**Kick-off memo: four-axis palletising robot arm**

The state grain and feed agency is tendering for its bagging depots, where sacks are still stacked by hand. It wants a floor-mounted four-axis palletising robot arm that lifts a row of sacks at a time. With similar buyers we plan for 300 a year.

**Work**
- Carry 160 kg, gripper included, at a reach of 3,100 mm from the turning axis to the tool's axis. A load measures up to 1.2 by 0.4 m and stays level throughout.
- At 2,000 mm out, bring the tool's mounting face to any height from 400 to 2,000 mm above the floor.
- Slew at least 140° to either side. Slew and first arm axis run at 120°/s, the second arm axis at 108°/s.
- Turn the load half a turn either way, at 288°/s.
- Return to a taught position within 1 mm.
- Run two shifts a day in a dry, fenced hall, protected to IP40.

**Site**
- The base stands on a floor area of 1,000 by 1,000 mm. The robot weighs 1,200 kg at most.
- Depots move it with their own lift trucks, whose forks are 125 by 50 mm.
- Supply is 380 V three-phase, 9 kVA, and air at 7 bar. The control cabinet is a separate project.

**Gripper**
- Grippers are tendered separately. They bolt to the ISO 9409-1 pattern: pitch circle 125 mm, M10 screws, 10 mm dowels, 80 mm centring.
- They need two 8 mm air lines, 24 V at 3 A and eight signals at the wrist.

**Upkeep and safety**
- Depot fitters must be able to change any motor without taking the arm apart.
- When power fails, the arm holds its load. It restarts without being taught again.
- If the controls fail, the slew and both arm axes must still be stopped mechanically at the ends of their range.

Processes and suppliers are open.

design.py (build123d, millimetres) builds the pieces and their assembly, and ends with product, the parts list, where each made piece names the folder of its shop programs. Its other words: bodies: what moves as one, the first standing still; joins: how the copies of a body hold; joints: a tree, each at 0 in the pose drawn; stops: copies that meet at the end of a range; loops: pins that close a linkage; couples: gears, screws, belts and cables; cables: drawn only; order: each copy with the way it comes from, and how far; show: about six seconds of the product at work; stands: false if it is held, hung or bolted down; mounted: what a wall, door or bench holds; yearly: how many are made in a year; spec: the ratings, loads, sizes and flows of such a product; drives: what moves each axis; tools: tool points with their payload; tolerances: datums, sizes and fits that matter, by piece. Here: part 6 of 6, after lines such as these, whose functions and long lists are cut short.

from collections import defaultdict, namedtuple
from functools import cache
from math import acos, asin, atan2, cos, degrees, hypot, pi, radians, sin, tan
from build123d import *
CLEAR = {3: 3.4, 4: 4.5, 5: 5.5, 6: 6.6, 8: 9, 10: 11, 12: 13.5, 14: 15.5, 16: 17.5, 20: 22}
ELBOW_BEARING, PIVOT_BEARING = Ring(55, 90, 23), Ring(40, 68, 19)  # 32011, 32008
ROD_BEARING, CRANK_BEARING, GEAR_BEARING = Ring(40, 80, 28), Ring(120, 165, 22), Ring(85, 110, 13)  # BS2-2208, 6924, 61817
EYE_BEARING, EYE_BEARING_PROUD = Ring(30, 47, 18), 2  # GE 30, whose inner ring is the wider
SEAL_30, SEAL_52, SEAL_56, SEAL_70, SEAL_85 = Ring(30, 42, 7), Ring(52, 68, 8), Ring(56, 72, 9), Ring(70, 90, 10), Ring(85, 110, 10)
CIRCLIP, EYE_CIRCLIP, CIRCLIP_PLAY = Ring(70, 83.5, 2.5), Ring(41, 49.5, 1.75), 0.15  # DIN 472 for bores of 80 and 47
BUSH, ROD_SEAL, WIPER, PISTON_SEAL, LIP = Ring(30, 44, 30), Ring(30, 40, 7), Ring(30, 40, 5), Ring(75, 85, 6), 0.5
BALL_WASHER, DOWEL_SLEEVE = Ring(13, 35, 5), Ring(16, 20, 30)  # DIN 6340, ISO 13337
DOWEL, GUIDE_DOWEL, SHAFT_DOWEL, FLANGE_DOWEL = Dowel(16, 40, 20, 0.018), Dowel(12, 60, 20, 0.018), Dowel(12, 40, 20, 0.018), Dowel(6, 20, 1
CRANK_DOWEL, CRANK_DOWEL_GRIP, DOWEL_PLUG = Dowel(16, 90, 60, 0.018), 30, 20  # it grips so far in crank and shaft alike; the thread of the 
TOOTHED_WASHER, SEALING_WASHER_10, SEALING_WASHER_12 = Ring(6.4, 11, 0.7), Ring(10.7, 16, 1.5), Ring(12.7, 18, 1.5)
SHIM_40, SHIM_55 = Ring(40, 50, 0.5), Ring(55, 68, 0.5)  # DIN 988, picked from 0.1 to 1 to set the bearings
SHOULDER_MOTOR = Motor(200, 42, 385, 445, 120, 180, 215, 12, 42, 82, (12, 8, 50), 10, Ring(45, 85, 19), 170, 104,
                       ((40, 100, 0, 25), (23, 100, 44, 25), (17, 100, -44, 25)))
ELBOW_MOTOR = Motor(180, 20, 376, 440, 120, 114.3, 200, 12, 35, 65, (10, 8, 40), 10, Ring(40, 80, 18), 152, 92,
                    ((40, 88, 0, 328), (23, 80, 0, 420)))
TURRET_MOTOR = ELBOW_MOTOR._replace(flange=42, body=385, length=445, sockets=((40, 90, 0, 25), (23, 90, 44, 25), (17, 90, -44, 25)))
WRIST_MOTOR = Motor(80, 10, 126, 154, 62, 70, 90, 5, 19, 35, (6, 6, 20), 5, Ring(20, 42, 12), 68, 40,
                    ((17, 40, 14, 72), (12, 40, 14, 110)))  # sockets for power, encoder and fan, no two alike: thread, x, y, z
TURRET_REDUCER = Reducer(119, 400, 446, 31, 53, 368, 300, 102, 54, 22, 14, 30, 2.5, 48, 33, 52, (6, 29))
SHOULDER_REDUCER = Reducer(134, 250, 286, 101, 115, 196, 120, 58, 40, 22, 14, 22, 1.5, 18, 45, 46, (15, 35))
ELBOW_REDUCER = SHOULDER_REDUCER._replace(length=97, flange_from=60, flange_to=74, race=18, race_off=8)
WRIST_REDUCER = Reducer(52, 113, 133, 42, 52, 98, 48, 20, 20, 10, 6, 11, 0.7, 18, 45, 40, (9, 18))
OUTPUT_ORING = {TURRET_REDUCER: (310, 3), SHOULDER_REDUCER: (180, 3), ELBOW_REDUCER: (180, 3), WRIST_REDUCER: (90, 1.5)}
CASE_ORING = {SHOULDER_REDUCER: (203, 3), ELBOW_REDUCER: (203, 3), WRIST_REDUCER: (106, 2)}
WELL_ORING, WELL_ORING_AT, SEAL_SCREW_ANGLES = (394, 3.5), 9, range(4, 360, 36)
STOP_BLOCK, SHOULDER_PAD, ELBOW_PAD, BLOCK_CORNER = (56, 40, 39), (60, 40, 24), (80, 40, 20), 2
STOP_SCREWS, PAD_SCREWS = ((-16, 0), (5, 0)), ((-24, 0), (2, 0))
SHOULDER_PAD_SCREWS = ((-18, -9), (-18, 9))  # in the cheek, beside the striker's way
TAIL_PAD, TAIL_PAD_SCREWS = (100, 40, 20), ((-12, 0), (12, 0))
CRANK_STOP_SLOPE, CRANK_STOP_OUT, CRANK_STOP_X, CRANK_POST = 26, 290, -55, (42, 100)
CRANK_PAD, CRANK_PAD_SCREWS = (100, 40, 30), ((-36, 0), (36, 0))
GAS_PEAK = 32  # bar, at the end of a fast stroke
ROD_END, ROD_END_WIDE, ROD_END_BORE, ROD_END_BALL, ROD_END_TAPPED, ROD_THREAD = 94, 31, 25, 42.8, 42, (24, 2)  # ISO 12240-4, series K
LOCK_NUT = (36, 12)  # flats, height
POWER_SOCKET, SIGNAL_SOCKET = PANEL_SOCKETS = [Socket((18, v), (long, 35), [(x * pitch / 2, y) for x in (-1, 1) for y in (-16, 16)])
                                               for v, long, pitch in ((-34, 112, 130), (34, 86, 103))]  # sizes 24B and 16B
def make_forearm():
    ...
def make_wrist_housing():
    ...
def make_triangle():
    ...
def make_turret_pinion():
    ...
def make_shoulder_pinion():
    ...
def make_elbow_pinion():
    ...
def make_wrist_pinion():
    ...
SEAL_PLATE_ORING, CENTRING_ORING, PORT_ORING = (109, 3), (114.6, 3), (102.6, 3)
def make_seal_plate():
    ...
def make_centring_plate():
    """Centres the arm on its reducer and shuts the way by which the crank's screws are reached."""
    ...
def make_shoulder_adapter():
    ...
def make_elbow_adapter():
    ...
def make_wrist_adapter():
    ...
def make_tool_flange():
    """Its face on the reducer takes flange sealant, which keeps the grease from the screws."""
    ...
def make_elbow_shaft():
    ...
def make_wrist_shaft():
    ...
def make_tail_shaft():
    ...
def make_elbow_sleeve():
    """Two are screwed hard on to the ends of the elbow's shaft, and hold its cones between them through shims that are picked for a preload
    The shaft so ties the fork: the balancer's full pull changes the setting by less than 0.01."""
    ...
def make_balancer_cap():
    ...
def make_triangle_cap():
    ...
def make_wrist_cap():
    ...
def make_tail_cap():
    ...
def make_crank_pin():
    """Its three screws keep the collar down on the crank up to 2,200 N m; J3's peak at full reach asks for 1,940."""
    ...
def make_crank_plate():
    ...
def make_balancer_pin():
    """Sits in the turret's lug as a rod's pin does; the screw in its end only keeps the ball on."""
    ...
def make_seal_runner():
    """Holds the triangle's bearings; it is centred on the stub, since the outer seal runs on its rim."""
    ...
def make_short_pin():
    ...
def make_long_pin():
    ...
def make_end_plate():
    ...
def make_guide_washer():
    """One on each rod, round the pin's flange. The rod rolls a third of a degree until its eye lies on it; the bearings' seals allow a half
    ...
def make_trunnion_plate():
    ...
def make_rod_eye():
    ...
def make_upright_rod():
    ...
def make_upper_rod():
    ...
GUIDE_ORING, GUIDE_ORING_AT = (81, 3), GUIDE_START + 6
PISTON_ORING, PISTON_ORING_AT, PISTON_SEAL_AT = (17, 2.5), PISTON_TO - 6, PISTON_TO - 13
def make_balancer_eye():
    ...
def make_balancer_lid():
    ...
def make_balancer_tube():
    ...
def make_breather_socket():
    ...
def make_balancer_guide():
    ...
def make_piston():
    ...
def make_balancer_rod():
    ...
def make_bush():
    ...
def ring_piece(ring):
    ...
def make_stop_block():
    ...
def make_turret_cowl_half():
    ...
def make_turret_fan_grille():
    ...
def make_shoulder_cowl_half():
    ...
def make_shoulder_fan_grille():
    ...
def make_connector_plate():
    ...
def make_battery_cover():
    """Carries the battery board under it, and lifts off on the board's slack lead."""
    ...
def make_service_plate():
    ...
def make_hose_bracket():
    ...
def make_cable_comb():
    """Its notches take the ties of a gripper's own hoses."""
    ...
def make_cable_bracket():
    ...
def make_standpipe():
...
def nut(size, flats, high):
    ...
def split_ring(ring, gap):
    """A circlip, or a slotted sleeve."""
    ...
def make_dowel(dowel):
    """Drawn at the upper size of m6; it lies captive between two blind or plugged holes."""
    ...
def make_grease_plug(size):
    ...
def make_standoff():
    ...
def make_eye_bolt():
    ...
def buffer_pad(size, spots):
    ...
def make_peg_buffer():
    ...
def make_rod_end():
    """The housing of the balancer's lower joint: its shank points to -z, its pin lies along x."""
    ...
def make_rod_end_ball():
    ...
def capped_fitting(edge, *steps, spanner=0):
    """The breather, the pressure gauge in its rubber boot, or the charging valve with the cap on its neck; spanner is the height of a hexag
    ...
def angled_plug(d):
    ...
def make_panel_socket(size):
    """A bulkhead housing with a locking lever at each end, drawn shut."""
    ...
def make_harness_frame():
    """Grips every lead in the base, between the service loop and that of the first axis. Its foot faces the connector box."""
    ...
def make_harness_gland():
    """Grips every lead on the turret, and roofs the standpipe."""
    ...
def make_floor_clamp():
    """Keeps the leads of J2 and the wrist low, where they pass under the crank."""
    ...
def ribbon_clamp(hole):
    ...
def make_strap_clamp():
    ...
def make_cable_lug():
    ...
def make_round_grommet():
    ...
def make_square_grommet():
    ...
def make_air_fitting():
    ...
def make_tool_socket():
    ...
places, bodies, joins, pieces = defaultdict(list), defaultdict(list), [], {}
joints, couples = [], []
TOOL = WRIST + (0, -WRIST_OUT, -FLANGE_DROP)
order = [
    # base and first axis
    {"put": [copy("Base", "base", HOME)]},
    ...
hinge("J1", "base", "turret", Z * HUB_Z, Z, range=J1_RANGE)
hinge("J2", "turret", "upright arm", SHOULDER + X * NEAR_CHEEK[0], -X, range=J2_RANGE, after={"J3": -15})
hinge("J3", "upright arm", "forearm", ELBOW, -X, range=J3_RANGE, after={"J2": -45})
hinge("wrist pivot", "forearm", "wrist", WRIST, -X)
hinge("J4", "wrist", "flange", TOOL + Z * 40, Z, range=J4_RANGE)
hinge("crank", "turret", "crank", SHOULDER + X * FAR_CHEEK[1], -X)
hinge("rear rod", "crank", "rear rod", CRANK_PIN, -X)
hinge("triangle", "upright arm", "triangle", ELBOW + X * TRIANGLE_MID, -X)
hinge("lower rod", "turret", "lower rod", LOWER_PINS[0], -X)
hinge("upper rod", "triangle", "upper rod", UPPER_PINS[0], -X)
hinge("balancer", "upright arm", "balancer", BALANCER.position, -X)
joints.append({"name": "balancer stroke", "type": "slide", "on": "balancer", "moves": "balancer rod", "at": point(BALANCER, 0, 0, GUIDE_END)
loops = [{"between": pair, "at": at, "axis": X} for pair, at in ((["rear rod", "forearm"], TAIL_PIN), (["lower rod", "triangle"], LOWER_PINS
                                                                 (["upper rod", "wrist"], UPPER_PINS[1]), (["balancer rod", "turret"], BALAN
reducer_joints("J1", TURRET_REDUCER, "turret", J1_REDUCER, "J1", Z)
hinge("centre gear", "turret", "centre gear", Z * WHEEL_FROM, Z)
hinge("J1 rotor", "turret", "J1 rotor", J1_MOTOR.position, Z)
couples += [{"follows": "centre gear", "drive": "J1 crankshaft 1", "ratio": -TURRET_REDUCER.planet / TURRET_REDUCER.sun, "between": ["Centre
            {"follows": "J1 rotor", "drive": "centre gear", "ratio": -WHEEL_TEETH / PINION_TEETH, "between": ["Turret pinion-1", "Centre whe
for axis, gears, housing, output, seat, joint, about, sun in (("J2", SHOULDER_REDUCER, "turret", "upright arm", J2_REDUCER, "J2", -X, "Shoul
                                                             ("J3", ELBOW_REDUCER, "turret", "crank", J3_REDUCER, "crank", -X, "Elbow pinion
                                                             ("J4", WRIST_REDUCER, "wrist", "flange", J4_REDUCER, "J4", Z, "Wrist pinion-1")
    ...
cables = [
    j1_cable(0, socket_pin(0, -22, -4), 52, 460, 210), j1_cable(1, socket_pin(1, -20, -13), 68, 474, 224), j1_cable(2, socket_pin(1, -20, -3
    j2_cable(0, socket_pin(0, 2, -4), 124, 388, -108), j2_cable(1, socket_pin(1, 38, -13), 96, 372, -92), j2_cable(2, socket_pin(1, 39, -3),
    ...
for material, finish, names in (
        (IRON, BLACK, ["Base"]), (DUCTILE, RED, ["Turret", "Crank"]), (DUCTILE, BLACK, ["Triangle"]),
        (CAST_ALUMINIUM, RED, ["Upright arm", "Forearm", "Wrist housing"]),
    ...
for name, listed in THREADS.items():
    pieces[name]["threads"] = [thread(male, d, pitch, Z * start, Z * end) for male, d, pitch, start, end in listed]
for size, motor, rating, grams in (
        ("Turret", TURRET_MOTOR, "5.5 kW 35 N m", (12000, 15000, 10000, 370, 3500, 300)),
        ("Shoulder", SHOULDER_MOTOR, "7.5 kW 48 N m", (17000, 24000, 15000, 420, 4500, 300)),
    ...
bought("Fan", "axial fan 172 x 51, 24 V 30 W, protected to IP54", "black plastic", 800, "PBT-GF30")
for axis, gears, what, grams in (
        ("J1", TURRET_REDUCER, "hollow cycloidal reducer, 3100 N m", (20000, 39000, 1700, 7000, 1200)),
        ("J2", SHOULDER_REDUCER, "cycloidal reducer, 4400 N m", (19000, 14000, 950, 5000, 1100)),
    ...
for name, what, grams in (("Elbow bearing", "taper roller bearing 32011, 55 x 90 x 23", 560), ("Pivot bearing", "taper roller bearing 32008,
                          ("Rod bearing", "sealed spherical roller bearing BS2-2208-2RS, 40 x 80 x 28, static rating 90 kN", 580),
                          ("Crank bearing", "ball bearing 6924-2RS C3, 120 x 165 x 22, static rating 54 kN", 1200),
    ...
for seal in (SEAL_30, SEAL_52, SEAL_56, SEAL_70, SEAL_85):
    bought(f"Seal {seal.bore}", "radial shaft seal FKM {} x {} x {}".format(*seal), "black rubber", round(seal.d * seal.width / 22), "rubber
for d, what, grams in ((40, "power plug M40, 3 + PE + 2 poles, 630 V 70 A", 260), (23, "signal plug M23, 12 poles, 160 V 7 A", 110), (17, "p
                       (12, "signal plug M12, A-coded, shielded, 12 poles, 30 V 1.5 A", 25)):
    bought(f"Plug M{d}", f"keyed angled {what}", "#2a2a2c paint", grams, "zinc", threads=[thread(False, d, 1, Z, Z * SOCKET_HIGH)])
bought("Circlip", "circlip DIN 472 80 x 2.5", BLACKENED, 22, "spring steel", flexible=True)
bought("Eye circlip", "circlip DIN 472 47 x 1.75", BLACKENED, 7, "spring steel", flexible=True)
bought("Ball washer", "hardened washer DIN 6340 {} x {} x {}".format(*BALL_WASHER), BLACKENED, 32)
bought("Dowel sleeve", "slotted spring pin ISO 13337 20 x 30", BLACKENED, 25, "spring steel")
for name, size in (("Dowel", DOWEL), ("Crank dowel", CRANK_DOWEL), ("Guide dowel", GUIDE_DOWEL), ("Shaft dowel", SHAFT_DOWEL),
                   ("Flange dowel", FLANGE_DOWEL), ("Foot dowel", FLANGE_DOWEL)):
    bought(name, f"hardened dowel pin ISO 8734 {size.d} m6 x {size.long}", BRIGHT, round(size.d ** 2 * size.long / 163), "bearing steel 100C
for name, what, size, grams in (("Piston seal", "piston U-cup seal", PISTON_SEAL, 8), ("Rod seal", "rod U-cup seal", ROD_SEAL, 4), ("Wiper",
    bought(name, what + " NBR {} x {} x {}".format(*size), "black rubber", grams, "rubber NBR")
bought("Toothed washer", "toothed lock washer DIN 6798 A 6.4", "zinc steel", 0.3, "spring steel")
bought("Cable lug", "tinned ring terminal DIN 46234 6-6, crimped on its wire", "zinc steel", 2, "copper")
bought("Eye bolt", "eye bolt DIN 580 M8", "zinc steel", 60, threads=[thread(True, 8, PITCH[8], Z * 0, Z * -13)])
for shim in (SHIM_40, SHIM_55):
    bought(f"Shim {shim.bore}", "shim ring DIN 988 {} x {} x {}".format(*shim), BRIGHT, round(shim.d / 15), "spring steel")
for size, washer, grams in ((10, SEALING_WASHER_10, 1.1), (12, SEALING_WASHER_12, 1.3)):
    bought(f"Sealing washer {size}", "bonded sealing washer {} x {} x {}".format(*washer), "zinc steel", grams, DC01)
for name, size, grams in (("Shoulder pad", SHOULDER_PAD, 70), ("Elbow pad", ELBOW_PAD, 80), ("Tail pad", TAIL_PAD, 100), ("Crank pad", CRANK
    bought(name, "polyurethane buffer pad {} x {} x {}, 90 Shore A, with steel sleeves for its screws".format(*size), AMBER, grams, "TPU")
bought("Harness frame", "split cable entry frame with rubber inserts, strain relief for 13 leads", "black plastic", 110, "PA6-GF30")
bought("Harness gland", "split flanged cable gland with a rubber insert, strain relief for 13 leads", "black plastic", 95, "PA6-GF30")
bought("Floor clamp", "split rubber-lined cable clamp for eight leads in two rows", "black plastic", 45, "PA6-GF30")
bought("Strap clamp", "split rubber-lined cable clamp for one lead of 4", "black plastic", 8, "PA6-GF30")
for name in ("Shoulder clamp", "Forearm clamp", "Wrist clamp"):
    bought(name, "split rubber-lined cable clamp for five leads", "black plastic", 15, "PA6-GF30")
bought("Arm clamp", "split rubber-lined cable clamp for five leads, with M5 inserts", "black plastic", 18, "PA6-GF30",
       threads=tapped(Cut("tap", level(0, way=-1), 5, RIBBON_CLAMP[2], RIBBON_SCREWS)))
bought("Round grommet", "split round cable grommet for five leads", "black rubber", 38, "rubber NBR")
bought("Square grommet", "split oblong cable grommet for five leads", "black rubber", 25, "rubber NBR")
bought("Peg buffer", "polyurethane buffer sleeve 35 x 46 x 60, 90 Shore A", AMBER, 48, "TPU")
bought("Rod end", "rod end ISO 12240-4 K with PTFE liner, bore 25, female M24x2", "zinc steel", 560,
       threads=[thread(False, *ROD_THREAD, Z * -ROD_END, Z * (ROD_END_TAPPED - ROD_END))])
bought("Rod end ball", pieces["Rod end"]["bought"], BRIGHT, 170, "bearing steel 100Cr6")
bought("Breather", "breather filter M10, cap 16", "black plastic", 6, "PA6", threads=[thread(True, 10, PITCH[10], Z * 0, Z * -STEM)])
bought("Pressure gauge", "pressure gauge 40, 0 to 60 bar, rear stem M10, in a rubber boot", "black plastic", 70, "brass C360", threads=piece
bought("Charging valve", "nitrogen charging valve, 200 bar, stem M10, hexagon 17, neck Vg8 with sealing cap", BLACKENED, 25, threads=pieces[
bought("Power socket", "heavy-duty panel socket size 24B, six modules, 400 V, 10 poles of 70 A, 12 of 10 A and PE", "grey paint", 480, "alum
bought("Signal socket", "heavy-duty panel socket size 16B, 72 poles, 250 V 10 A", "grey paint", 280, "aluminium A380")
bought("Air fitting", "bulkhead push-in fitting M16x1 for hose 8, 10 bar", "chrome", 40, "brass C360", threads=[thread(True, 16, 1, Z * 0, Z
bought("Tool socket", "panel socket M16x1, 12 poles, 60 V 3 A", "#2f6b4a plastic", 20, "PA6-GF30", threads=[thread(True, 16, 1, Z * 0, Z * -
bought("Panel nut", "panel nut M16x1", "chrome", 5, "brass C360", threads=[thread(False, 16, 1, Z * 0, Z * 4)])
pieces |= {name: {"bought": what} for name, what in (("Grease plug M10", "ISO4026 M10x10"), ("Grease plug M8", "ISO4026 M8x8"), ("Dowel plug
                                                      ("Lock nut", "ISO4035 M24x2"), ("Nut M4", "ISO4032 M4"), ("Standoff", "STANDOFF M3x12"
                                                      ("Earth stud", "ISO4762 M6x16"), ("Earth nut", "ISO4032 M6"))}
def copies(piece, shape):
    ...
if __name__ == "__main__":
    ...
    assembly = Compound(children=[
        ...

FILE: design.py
        *copies("Centring plate", make_centring_plate()),  # Centring plate
        *copies("Shoulder adapter", make_shoulder_adapter()),  # Shoulder adapter
        *copies("Elbow adapter", make_elbow_adapter()),  # Elbow adapter
        *copies("Shoulder pinion", make_shoulder_pinion()),  # Shoulder pinion
        *copies("Shoulder fan grille", make_shoulder_fan_grille()),  # Shoulder fan grille
        *copies("Shoulder cowl half", make_shoulder_cowl_half()),  # Shoulder cowl half
        *copies("Elbow pinion", make_elbow_pinion()),  # Elbow pinion
        *copies("Stop block", make_stop_block()),  # Stop block
        *copies("Cable bracket", make_cable_bracket()),  # Cable bracket
        *copies("Forearm", make_forearm()),  # Forearm
        *copies("Cable comb", make_cable_comb()),  # Cable comb
        *copies("Triangle cap", make_triangle_cap()),  # Triangle cap
        *copies("Elbow shaft", make_elbow_shaft()),  # Elbow shaft
        *copies("Elbow sleeve", make_elbow_sleeve()),  # Elbow sleeve
        *copies("Balancer cap", make_balancer_cap()),  # Balancer cap
        *copies("Wrist housing", make_wrist_housing()),  # Wrist housing
        *copies("Wrist adapter", make_wrist_adapter()),  # Wrist adapter
        *copies("Tool flange", make_tool_flange()),  # Tool flange
        *copies("Wrist pinion", make_wrist_pinion()),  # Wrist pinion
        *copies("Long pin", make_long_pin()),  # Long pin
        *copies("End plate", make_end_plate()),  # End plate
        *copies("Guide washer", make_guide_washer()),  # Guide washer
        *copies("Service plate", make_service_plate()),  # Service plate
        *copies("Hose bracket", make_hose_bracket()),  # Hose bracket
        *copies("Wrist cap", make_wrist_cap()),  # Wrist cap
        *copies("Wrist shaft", make_wrist_shaft()),  # Wrist shaft
        *copies("Short pin", make_short_pin()),  # Short pin
        *copies("Upright rod", make_upright_rod()),  # Upright rod
        *copies("Rod eye", make_rod_eye()),  # Rod eye
        *copies("Tail cap", make_tail_cap()),  # Tail cap
        *copies("Tail shaft", make_tail_shaft()),  # Tail shaft
        *copies("Upper rod", make_upper_rod()),  # Upper rod
        *copies("Triangle", make_triangle()),  # Triangle
        *copies("Seal plate", make_seal_plate()),  # Seal plate
        *copies("Turret pinion", make_turret_pinion()),  # Turret pinion
        *copies("Turret fan grille", make_turret_fan_grille()),  # Turret fan grille
        *copies("Turret cowl half", make_turret_cowl_half()),  # Turret cowl half
        *copies("Balancer pin", make_balancer_pin()),  # Balancer pin
        *copies("Crank pin", make_crank_pin()),  # Crank pin
        *copies("Crank plate", make_crank_plate()),  # Crank plate
        *copies("Seal runner", make_seal_runner()),  # Seal runner
        *copies("Balancer guide", make_balancer_guide()),  # Balancer guide
        *copies("Bush", make_bush()),  # Bush
        *copies("Balancer rod", make_balancer_rod()),  # Balancer rod
        *copies("Piston", make_piston()),  # Piston
        *copies("Balancer tube", make_balancer_tube()),  # Balancer tube
        *copies("Balancer lid", make_balancer_lid()),  # Balancer lid
        *copies("Breather socket", make_breather_socket()),  # Breather socket
        *copies("Balancer eye", make_balancer_eye()),  # Balancer eye
        *copies("Trunnion plate", make_trunnion_plate()),  # Trunnion plate
        *copies("Connector plate", make_connector_plate()),  # Connector plate
        *copies("Battery cover", make_battery_cover()),  # Battery cover
        *copies("Battery board", make_battery_board()),  # Battery board
        *copies("Harness frame", make_harness_frame()),  # Harness frame
        *copies("Sealing washer 12", ring_piece(SEALING_WASHER_12)),  # Sealing washer 12
        *copies("J1 reducer case", reducer_case(TURRET_REDUCER)),  # J1 reducer case
        *copies("J1 reducer carrier", reducer_carrier(TURRET_REDUCER)),  # J1 reducer carrier
        *copies("J1 main bearing", reducer_bearing(TURRET_REDUCER)),  # J1 main bearing
        *copies("J1 cycloid disc", reducer_disc(TURRET_REDUCER)),  # J1 cycloid disc
        *copies("J1 crankshaft", reducer_crank(TURRET_REDUCER)),  # J1 crankshaft
        *copies("O-ring 310", o_ring(OUTPUT_ORING[TURRET_REDUCER])),  # O-ring 310
        *copies("O-ring 394", o_ring(WELL_ORING)),  # O-ring 394
        *copies("Gear bearing inner", inner_ring(GEAR_BEARING)),  # Gear bearing inner
        *copies("Gear bearing outer", outer_ring(GEAR_BEARING)),  # Gear bearing outer
        *copies("Seal 70", lip_seal(SEAL_70)),  # Seal 70
        *copies("Peg buffer", make_peg_buffer()),  # Peg buffer
        *copies("Grease plug M10", make_grease_plug(10)),  # Grease plug M10
        *copies("Standpipe", make_standpipe()),  # Standpipe
        *copies("Standpipe foot", make_standpipe_foot()),  # Standpipe foot
        *copies("Standpipe flange", make_standpipe_flange()),  # Standpipe flange
        *copies("Foot dowel", make_dowel(FLANGE_DOWEL)),  # Foot dowel
        *copies("Floor clamp", make_floor_clamp()),  # Floor clamp
        *copies("Harness gland", make_harness_gland()),  # Harness gland
        *copies("Strap clamp", make_strap_clamp()),  # Strap clamp
        *copies("Crank bearing inner", inner_ring(CRANK_BEARING)),  # Crank bearing inner
        *copies("Crank bearing outer", outer_ring(CRANK_BEARING)),  # Crank bearing outer
        *copies("Dowel", make_dowel(DOWEL)),  # Dowel
        *copies("Crank dowel", make_dowel(CRANK_DOWEL)),  # Crank dowel
        *copies("Dowel plug", make_grease_plug(DOWEL_PLUG)),  # Dowel plug
        *copies("Guide dowel", make_dowel(GUIDE_DOWEL)),  # Guide dowel
        *copies("Shaft dowel", make_dowel(SHAFT_DOWEL)),  # Shaft dowel
        *copies("Flange dowel", make_dowel(FLANGE_DOWEL)),  # Flange dowel
        *copies("Dowel sleeve", split_ring(DOWEL_SLEEVE, 1)),  # Dowel sleeve
        *copies("O-ring 115", o_ring(CENTRING_ORING)),  # O-ring 115
        *copies("J2 reducer case", reducer_case(SHOULDER_REDUCER)),  # J2 reducer case
        *copies("J2 reducer carrier", reducer_carrier(SHOULDER_REDUCER)),  # J2 reducer carrier
        *copies("J2 main bearing", reducer_bearing(SHOULDER_REDUCER)),  # J2 main bearing
        *copies("J2 cycloid disc", reducer_disc(SHOULDER_REDUCER)),  # J2 cycloid disc
        *copies("J2 crankshaft", reducer_crank(SHOULDER_REDUCER)),  # J2 crankshaft
        *copies("O-ring 180", o_ring(OUTPUT_ORING[SHOULDER_REDUCER])),  # O-ring 180
        *copies("O-ring 203", o_ring(CASE_ORING[SHOULDER_REDUCER])),  # O-ring 203
        *copies("J3 reducer case", reducer_case(ELBOW_REDUCER)),  # J3 reducer case
        *copies("J3 reducer carrier", reducer_carrier(ELBOW_REDUCER)),  # J3 reducer carrier
        *copies("J3 main bearing", reducer_bearing(ELBOW_REDUCER)),  # J3 main bearing
        *copies("J3 cycloid disc", reducer_disc(ELBOW_REDUCER)),  # J3 cycloid disc
        *copies("J3 crankshaft", reducer_crank(ELBOW_REDUCER)),  # J3 crankshaft
        *copies("Seal 85", lip_seal(SEAL_85)),  # Seal 85
        *copies("Seal 56", lip_seal(SEAL_56)),  # Seal 56
        *copies("Shoulder motor frame", motor_frame(SHOULDER_MOTOR)),  # Shoulder motor frame
        *copies("Shoulder motor stator", motor_stator(SHOULDER_MOTOR)),  # Shoulder motor stator
        *copies("Shoulder motor brake", motor_brake(SHOULDER_MOTOR)),  # Shoulder motor brake
        *copies("Shoulder motor encoder", motor_encoder(SHOULDER_MOTOR)),  # Shoulder motor encoder
        *copies("Shoulder motor bearing", motor_bearing(SHOULDER_MOTOR)),  # Shoulder motor bearing
        *copies("Shoulder motor rotor", motor_rotor(SHOULDER_MOTOR)),  # Shoulder motor rotor
        *copies("Shoulder motor key", motor_key(SHOULDER_MOTOR)),  # Shoulder motor key
        *copies("Fan", make_fan()),  # Fan
        *copies("Eye bolt", make_eye_bolt()),  # Eye bolt
        *copies("Elbow motor frame", motor_frame(ELBOW_MOTOR)),  # Elbow motor frame
        *copies("Elbow motor stator", motor_stator(ELBOW_MOTOR)),  # Elbow motor stator
        *copies("Elbow motor brake", motor_brake(ELBOW_MOTOR)),  # Elbow motor brake
        *copies("Elbow motor encoder", motor_encoder(ELBOW_MOTOR)),  # Elbow motor encoder
        *copies("Elbow motor bearing", motor_bearing(ELBOW_MOTOR)),  # Elbow motor bearing
        *copies("Elbow motor rotor", motor_rotor(ELBOW_MOTOR)),  # Elbow motor rotor
        *copies("Elbow motor key", motor_key(ELBOW_MOTOR)),  # Elbow motor key
        *copies("Shoulder pad", buffer_pad(SHOULDER_PAD, SHOULDER_PAD_SCREWS)),  # Shoulder pad
        *copies("Elbow pad", buffer_pad(ELBOW_PAD, PAD_SCREWS)),  # Elbow pad
        *copies("Tail pad", buffer_pad(TAIL_PAD, TAIL_PAD_SCREWS)),  # Tail pad
        *copies("Crank pad", buffer_pad(CRANK_PAD, CRANK_PAD_SCREWS)),  # Crank pad
        *copies("Shoulder clamp", ribbon_clamp(CLEAR[5])),  # Shoulder clamp
        *copies("Cable lug", make_cable_lug()),  # Cable lug
        *copies("Arm clamp", ribbon_clamp(5)),  # Arm clamp
        *copies("Toothed washer", ring_piece(TOOTHED_WASHER)),  # Toothed washer
        *copies("Elbow bearing inner", inner_ring(ELBOW_BEARING)),  # Elbow bearing inner
        *copies("Elbow bearing outer", outer_ring(ELBOW_BEARING)),  # Elbow bearing outer
        *copies("Pivot bearing inner", inner_ring(PIVOT_BEARING)),  # Pivot bearing inner
        *copies("Pivot bearing outer", outer_ring(PIVOT_BEARING)),  # Pivot bearing outer
        *copies("Seal 52", lip_seal(SEAL_52)),  # Seal 52
        *copies("Forearm clamp", ribbon_clamp(CLEAR[5])),  # Forearm clamp
        *copies("Wrist clamp", ribbon_clamp(CLEAR[5])),  # Wrist clamp
        *copies("Round grommet", make_round_grommet()),  # Round grommet
        *copies("Square grommet", make_square_grommet()),  # Square grommet
        *copies("Shim 55", ring_piece(SHIM_55)),  # Shim 55
        *copies("O-ring 103", o_ring(PORT_ORING)),  # O-ring 103
        *copies("J4 reducer case", reducer_case(WRIST_REDUCER)),  # J4 reducer case
        *copies("J4 reducer carrier", reducer_carrier(WRIST_REDUCER)),  # J4 reducer carrier
        *copies("J4 main bearing", reducer_bearing(WRIST_REDUCER)),  # J4 main bearing
        *copies("J4 cycloid disc", reducer_disc(WRIST_REDUCER)),  # J4 cycloid disc
        *copies("J4 crankshaft", reducer_crank(WRIST_REDUCER)),  # J4 crankshaft
        *copies("O-ring 90", o_ring(OUTPUT_ORING[WRIST_REDUCER])),  # O-ring 90
        *copies("O-ring 106", o_ring(CASE_ORING[WRIST_REDUCER])),  # O-ring 106
        *copies("Seal 30", lip_seal(SEAL_30)),  # Seal 30
        *copies("Wrist motor frame", motor_frame(WRIST_MOTOR)),  # Wrist motor frame
        *copies("Wrist motor stator", motor_stator(WRIST_MOTOR)),  # Wrist motor stator
        *copies("Wrist motor brake", motor_brake(WRIST_MOTOR)),  # Wrist motor brake
        *copies("Wrist motor encoder", motor_encoder(WRIST_MOTOR)),  # Wrist motor encoder
        *copies("Wrist motor bearing", motor_bearing(WRIST_MOTOR)),  # Wrist motor bearing
        *copies("Wrist motor rotor", motor_rotor(WRIST_MOTOR)),  # Wrist motor rotor
        *copies("Wrist motor key", motor_key(WRIST_MOTOR)),  # Wrist motor key
        *copies("Grease plug M8", make_grease_plug(8)),  # Grease plug M8
        *copies("Air fitting", make_air_fitting()),  # Air fitting
        *copies("Panel nut", nut(16, 19, 4)),  # Panel nut
        *copies("Tool socket", make_tool_socket()),  # Tool socket
        *copies("Plug M12", angled_plug(12)),  # Plug M12
        *copies("Plug M17", angled_plug(17)),  # Plug M17
        *copies("Shim 40", ring_piece(SHIM_40)),  # Shim 40
        *copies("Rod bearing inner", inner_ring(ROD_BEARING)),  # Rod bearing inner
        *copies("Rod bearing outer", outer_ring(ROD_BEARING)),  # Rod bearing outer
        *copies("Circlip", split_ring(CIRCLIP, 14)),  # Circlip
        *copies("Eye bearing inner", inner_ring(EYE_BEARING, EYE_BEARING_PROUD)),  # Eye bearing inner
        *copies("Eye bearing outer", outer_ring(EYE_BEARING)),  # Eye bearing outer
        *copies("Eye circlip", split_ring(EYE_CIRCLIP, 10)),  # Eye circlip
        *copies("Turret motor frame", motor_frame(TURRET_MOTOR)),  # Turret motor frame
        *copies("Turret motor stator", motor_stator(TURRET_MOTOR)),  # Turret motor stator
        *copies("Turret motor brake", motor_brake(TURRET_MOTOR)),  # Turret motor brake
        *copies("Turret motor encoder", motor_encoder(TURRET_MOTOR)),  # Turret motor encoder
        *copies("Turret motor bearing", motor_bearing(TURRET_MOTOR)),  # Turret motor bearing
        *copies("Turret motor rotor", motor_rotor(TURRET_MOTOR)),  # Turret motor rotor
        *copies("Turret motor key", motor_key(TURRET_MOTOR)),  # Turret motor key
        *copies("O-ring 109", o_ring(SEAL_PLATE_ORING)),  # O-ring 109
        *copies("O-ring 81", o_ring(GUIDE_ORING)),  # O-ring 81
        *copies("O-ring 17", o_ring(PISTON_ORING)),  # O-ring 17
        *copies("Breather", capped_fitting(2, (16, 8))),  # Breather
        *copies("Pressure gauge", capped_fitting(12, (14, 6), (48, 24), spanner=5)),  # Pressure gauge
        *copies("Charging valve", capped_fitting(2, (8, 12), (11, 24), spanner=8)),  # Charging valve
        *copies("Sealing washer 10", ring_piece(SEALING_WASHER_10)),  # Sealing washer 10
        *copies("Piston seal", cup_seal(PISTON_SEAL)),  # Piston seal
        *copies("Rod seal", cup_seal(ROD_SEAL)),  # Rod seal
        *copies("Wiper", cup_seal(WIPER)),  # Wiper
        *copies("Ball washer", ring_piece(BALL_WASHER)),  # Ball washer
        *copies("Lock nut", nut(ROD_THREAD[0], *LOCK_NUT)),  # Lock nut
        *copies("Rod end", make_rod_end()),  # Rod end
        *copies("Rod end ball", make_rod_end_ball()),  # Rod end ball
        *copies("Plug M40", angled_plug(40)),  # Plug M40
        *copies("Plug M23", angled_plug(23)),  # Plug M23
        *copies("Standoff", make_standoff()),  # Standoff
        *copies("Power socket", make_panel_socket(POWER_SOCKET)),  # Power socket
        *copies("Signal socket", make_panel_socket(SIGNAL_SOCKET)),  # Signal socket
        *copies("Nut M4", nut(4, 7, 3.2)),  # Nut M4
        *copies("Earth stud", cap_screw(6, 16)),  # Earth stud
        *copies("Earth nut", nut(6, 10, 5.2)),  # Earth nut
        *copies("Button screw M4x10", button_screw(4, 10)),  # Button screw M4x10
        *copies("Button screw M5x10", button_screw(5, 10)),  # Button screw M5x10
        *copies("Button screw M8x12", button_screw(8, 12)),  # Button screw M8x12
        *copies("Button screw M8x25", button_screw(8, 25)),  # Button screw M8x25
        *copies("Screw M3x8", cap_screw(3, 8)),  # Screw M3x8
        *copies("Screw M4x12", cap_screw(4, 12)),  # Screw M4x12
        *copies("Screw M4x60", cap_screw(4, 60)),  # Screw M4x60
        *copies("Screw M5x12", cap_screw(5, 12)),  # Screw M5x12
        *copies("Screw M5x20", cap_screw(5, 20)),  # Screw M5x20
        *copies("Screw M5x25", cap_screw(5, 25)),  # Screw M5x25
        *copies("Screw M5x30", cap_screw(5, 30)),  # Screw M5x30
        *copies("Screw M5x50", cap_screw(5, 50)),  # Screw M5x50
        *copies("Screw M5x70", cap_screw(5, 70)),  # Screw M5x70
        *copies("Screw M6x12", cap_screw(6, 12)),  # Screw M6x12
        *copies("Screw M6x16", cap_screw(6, 16)),  # Screw M6x16
        *copies("Screw M6x20", cap_screw(6, 20)),  # Screw M6x20
        *copies("Screw M6x25", cap_screw(6, 25)),  # Screw M6x25
        *copies("Screw M8x12", cap_screw(8, 12)),  # Screw M8x12
        *copies("Screw M8x20", cap_screw(8, 20)),  # Screw M8x20
        *copies("Screw M8x25", cap_screw(8, 25)),  # Screw M8x25
        *copies("Screw M8x40", cap_screw(8, 40)),  # Screw M8x40
        *copies("Screw M8x70", cap_screw(8, 70)),  # Screw M8x70
        *copies("Screw M10x35", cap_screw(10, 35)),  # Screw M10x35
        *copies("Screw M10x50", cap_screw(10, 50)),  # Screw M10x50
        *copies("Screw M10x60", cap_screw(10, 60)),  # Screw M10x60
        *copies("Screw M10x70", cap_screw(10, 70)),  # Screw M10x70
        *copies("Screw M10x120", cap_screw(10, 120)),  # Screw M10x120
        *copies("Screw M12x16", cap_screw(12, 16)),  # Screw M12x16
        *copies("Screw M12x25", cap_screw(12, 25)),  # Screw M12x25
        *copies("Screw M12x30", cap_screw(12, 30)),  # Screw M12x30
        *copies("Screw M12x40", cap_screw(12, 40)),  # Screw M12x40
        *copies("Screw M12x45", cap_screw(12, 45)),  # Screw M12x45
        *copies("Screw M12x50", cap_screw(12, 50)),  # Screw M12x50
        *copies("Screw M12x65", cap_screw(12, 65)),  # Screw M12x65
        *copies("Screw M12x110", cap_screw(12, 110)),  # Screw M12x110
        *copies("Screw M12x140", cap_screw(12, 140)),  # Screw M12x140
        *copies("Screw M14x90", cap_screw(14, 90)),  # Screw M14x90
        *copies("Screw M14x160", cap_screw(14, 160)),  # Screw M14x160
        *copies("Screw M16x60", cap_screw(16, 60)),  # Screw M16x60
    ])

product = {
    "name": "Four-axis palletising robot, 160 kg",
    "yearly": 300,
    "pieces": pieces,
    "bodies": dict(bodies),
    "joins": joins,
    "joints": joints,
    "stops": [{"joint": "crank", "at": CRANK_STOP_SLOPE, "between": ["Crank-1", "Crank pad-1"]}],
    "loops": loops,
    "couples": couples,
    # rated: the motor's torque through ratios of 115, 116, 116 and 101 at 80%, or the reducer's rating where that is less.
    # J3's motor turns the crank on the turret, so the rods take the forearm's and the wrist's moments past J2
    "drives": [{"joint": "J1", "by": ["Turret motor stator-1", "Turret motor rotor-1"], "rated": 3100, "peak": 7750, "speed": 120, "brake": True},
               {"joint": "J2", "by": ["Shoulder motor stator-1", "Shoulder motor rotor-1"], "rated": 4400, "peak": 11000, "speed": 120, "brake": True},
               {"joint": "J3", "by": ["Elbow motor stator-1", "Elbow motor rotor-1"], "rated": 3200, "peak": 8000, "speed": 108, "brake": True, "with": "J2"},
               {"joint": "J4", "by": ["Wrist motor stator-1", "Wrist motor rotor-1"], "rated": 250, "peak": 625, "speed": 288, "brake": True}],
    "tools": [{"on": "Tool flange-1", "at": TOOL, "payload_kg": 160}],
    "tolerances": {"together": [["Crank", "Crank shaft"]]},
    "cables": cables,
    "order": order,
    "show": [{"move": {"J1": -55, "J2": -50, "J3": 0, "J4": 0}, "seconds": 1.2}, {"move": {"J2": -10, "J3": 5}, "seconds": 0.9},
             {"move": {"J1": 105, "J4": 180}, "seconds": 1.7}, {"move": {"J2": -55, "J3": 35}, "seconds": 1},
             {"move": {"J1": 0, "J2": 0, "J3": 0, "J4": 0}, "seconds": 1.4}],
    "stands": False,
    "mounted": ["Base-1"],
    "spec": {"grams": 1085000, "volts": 380, "watts": 9000, "ip": 40, "mates": [["Tool flange-1", "PCD 125"]],
             "loads": [{"on": "Tool flange-1", "newtons": 1570, "way": [0, 0, -1], "at": TOOL}, {"in": "Balancer tube-1", "bar": GAS_PEAK}]},
}
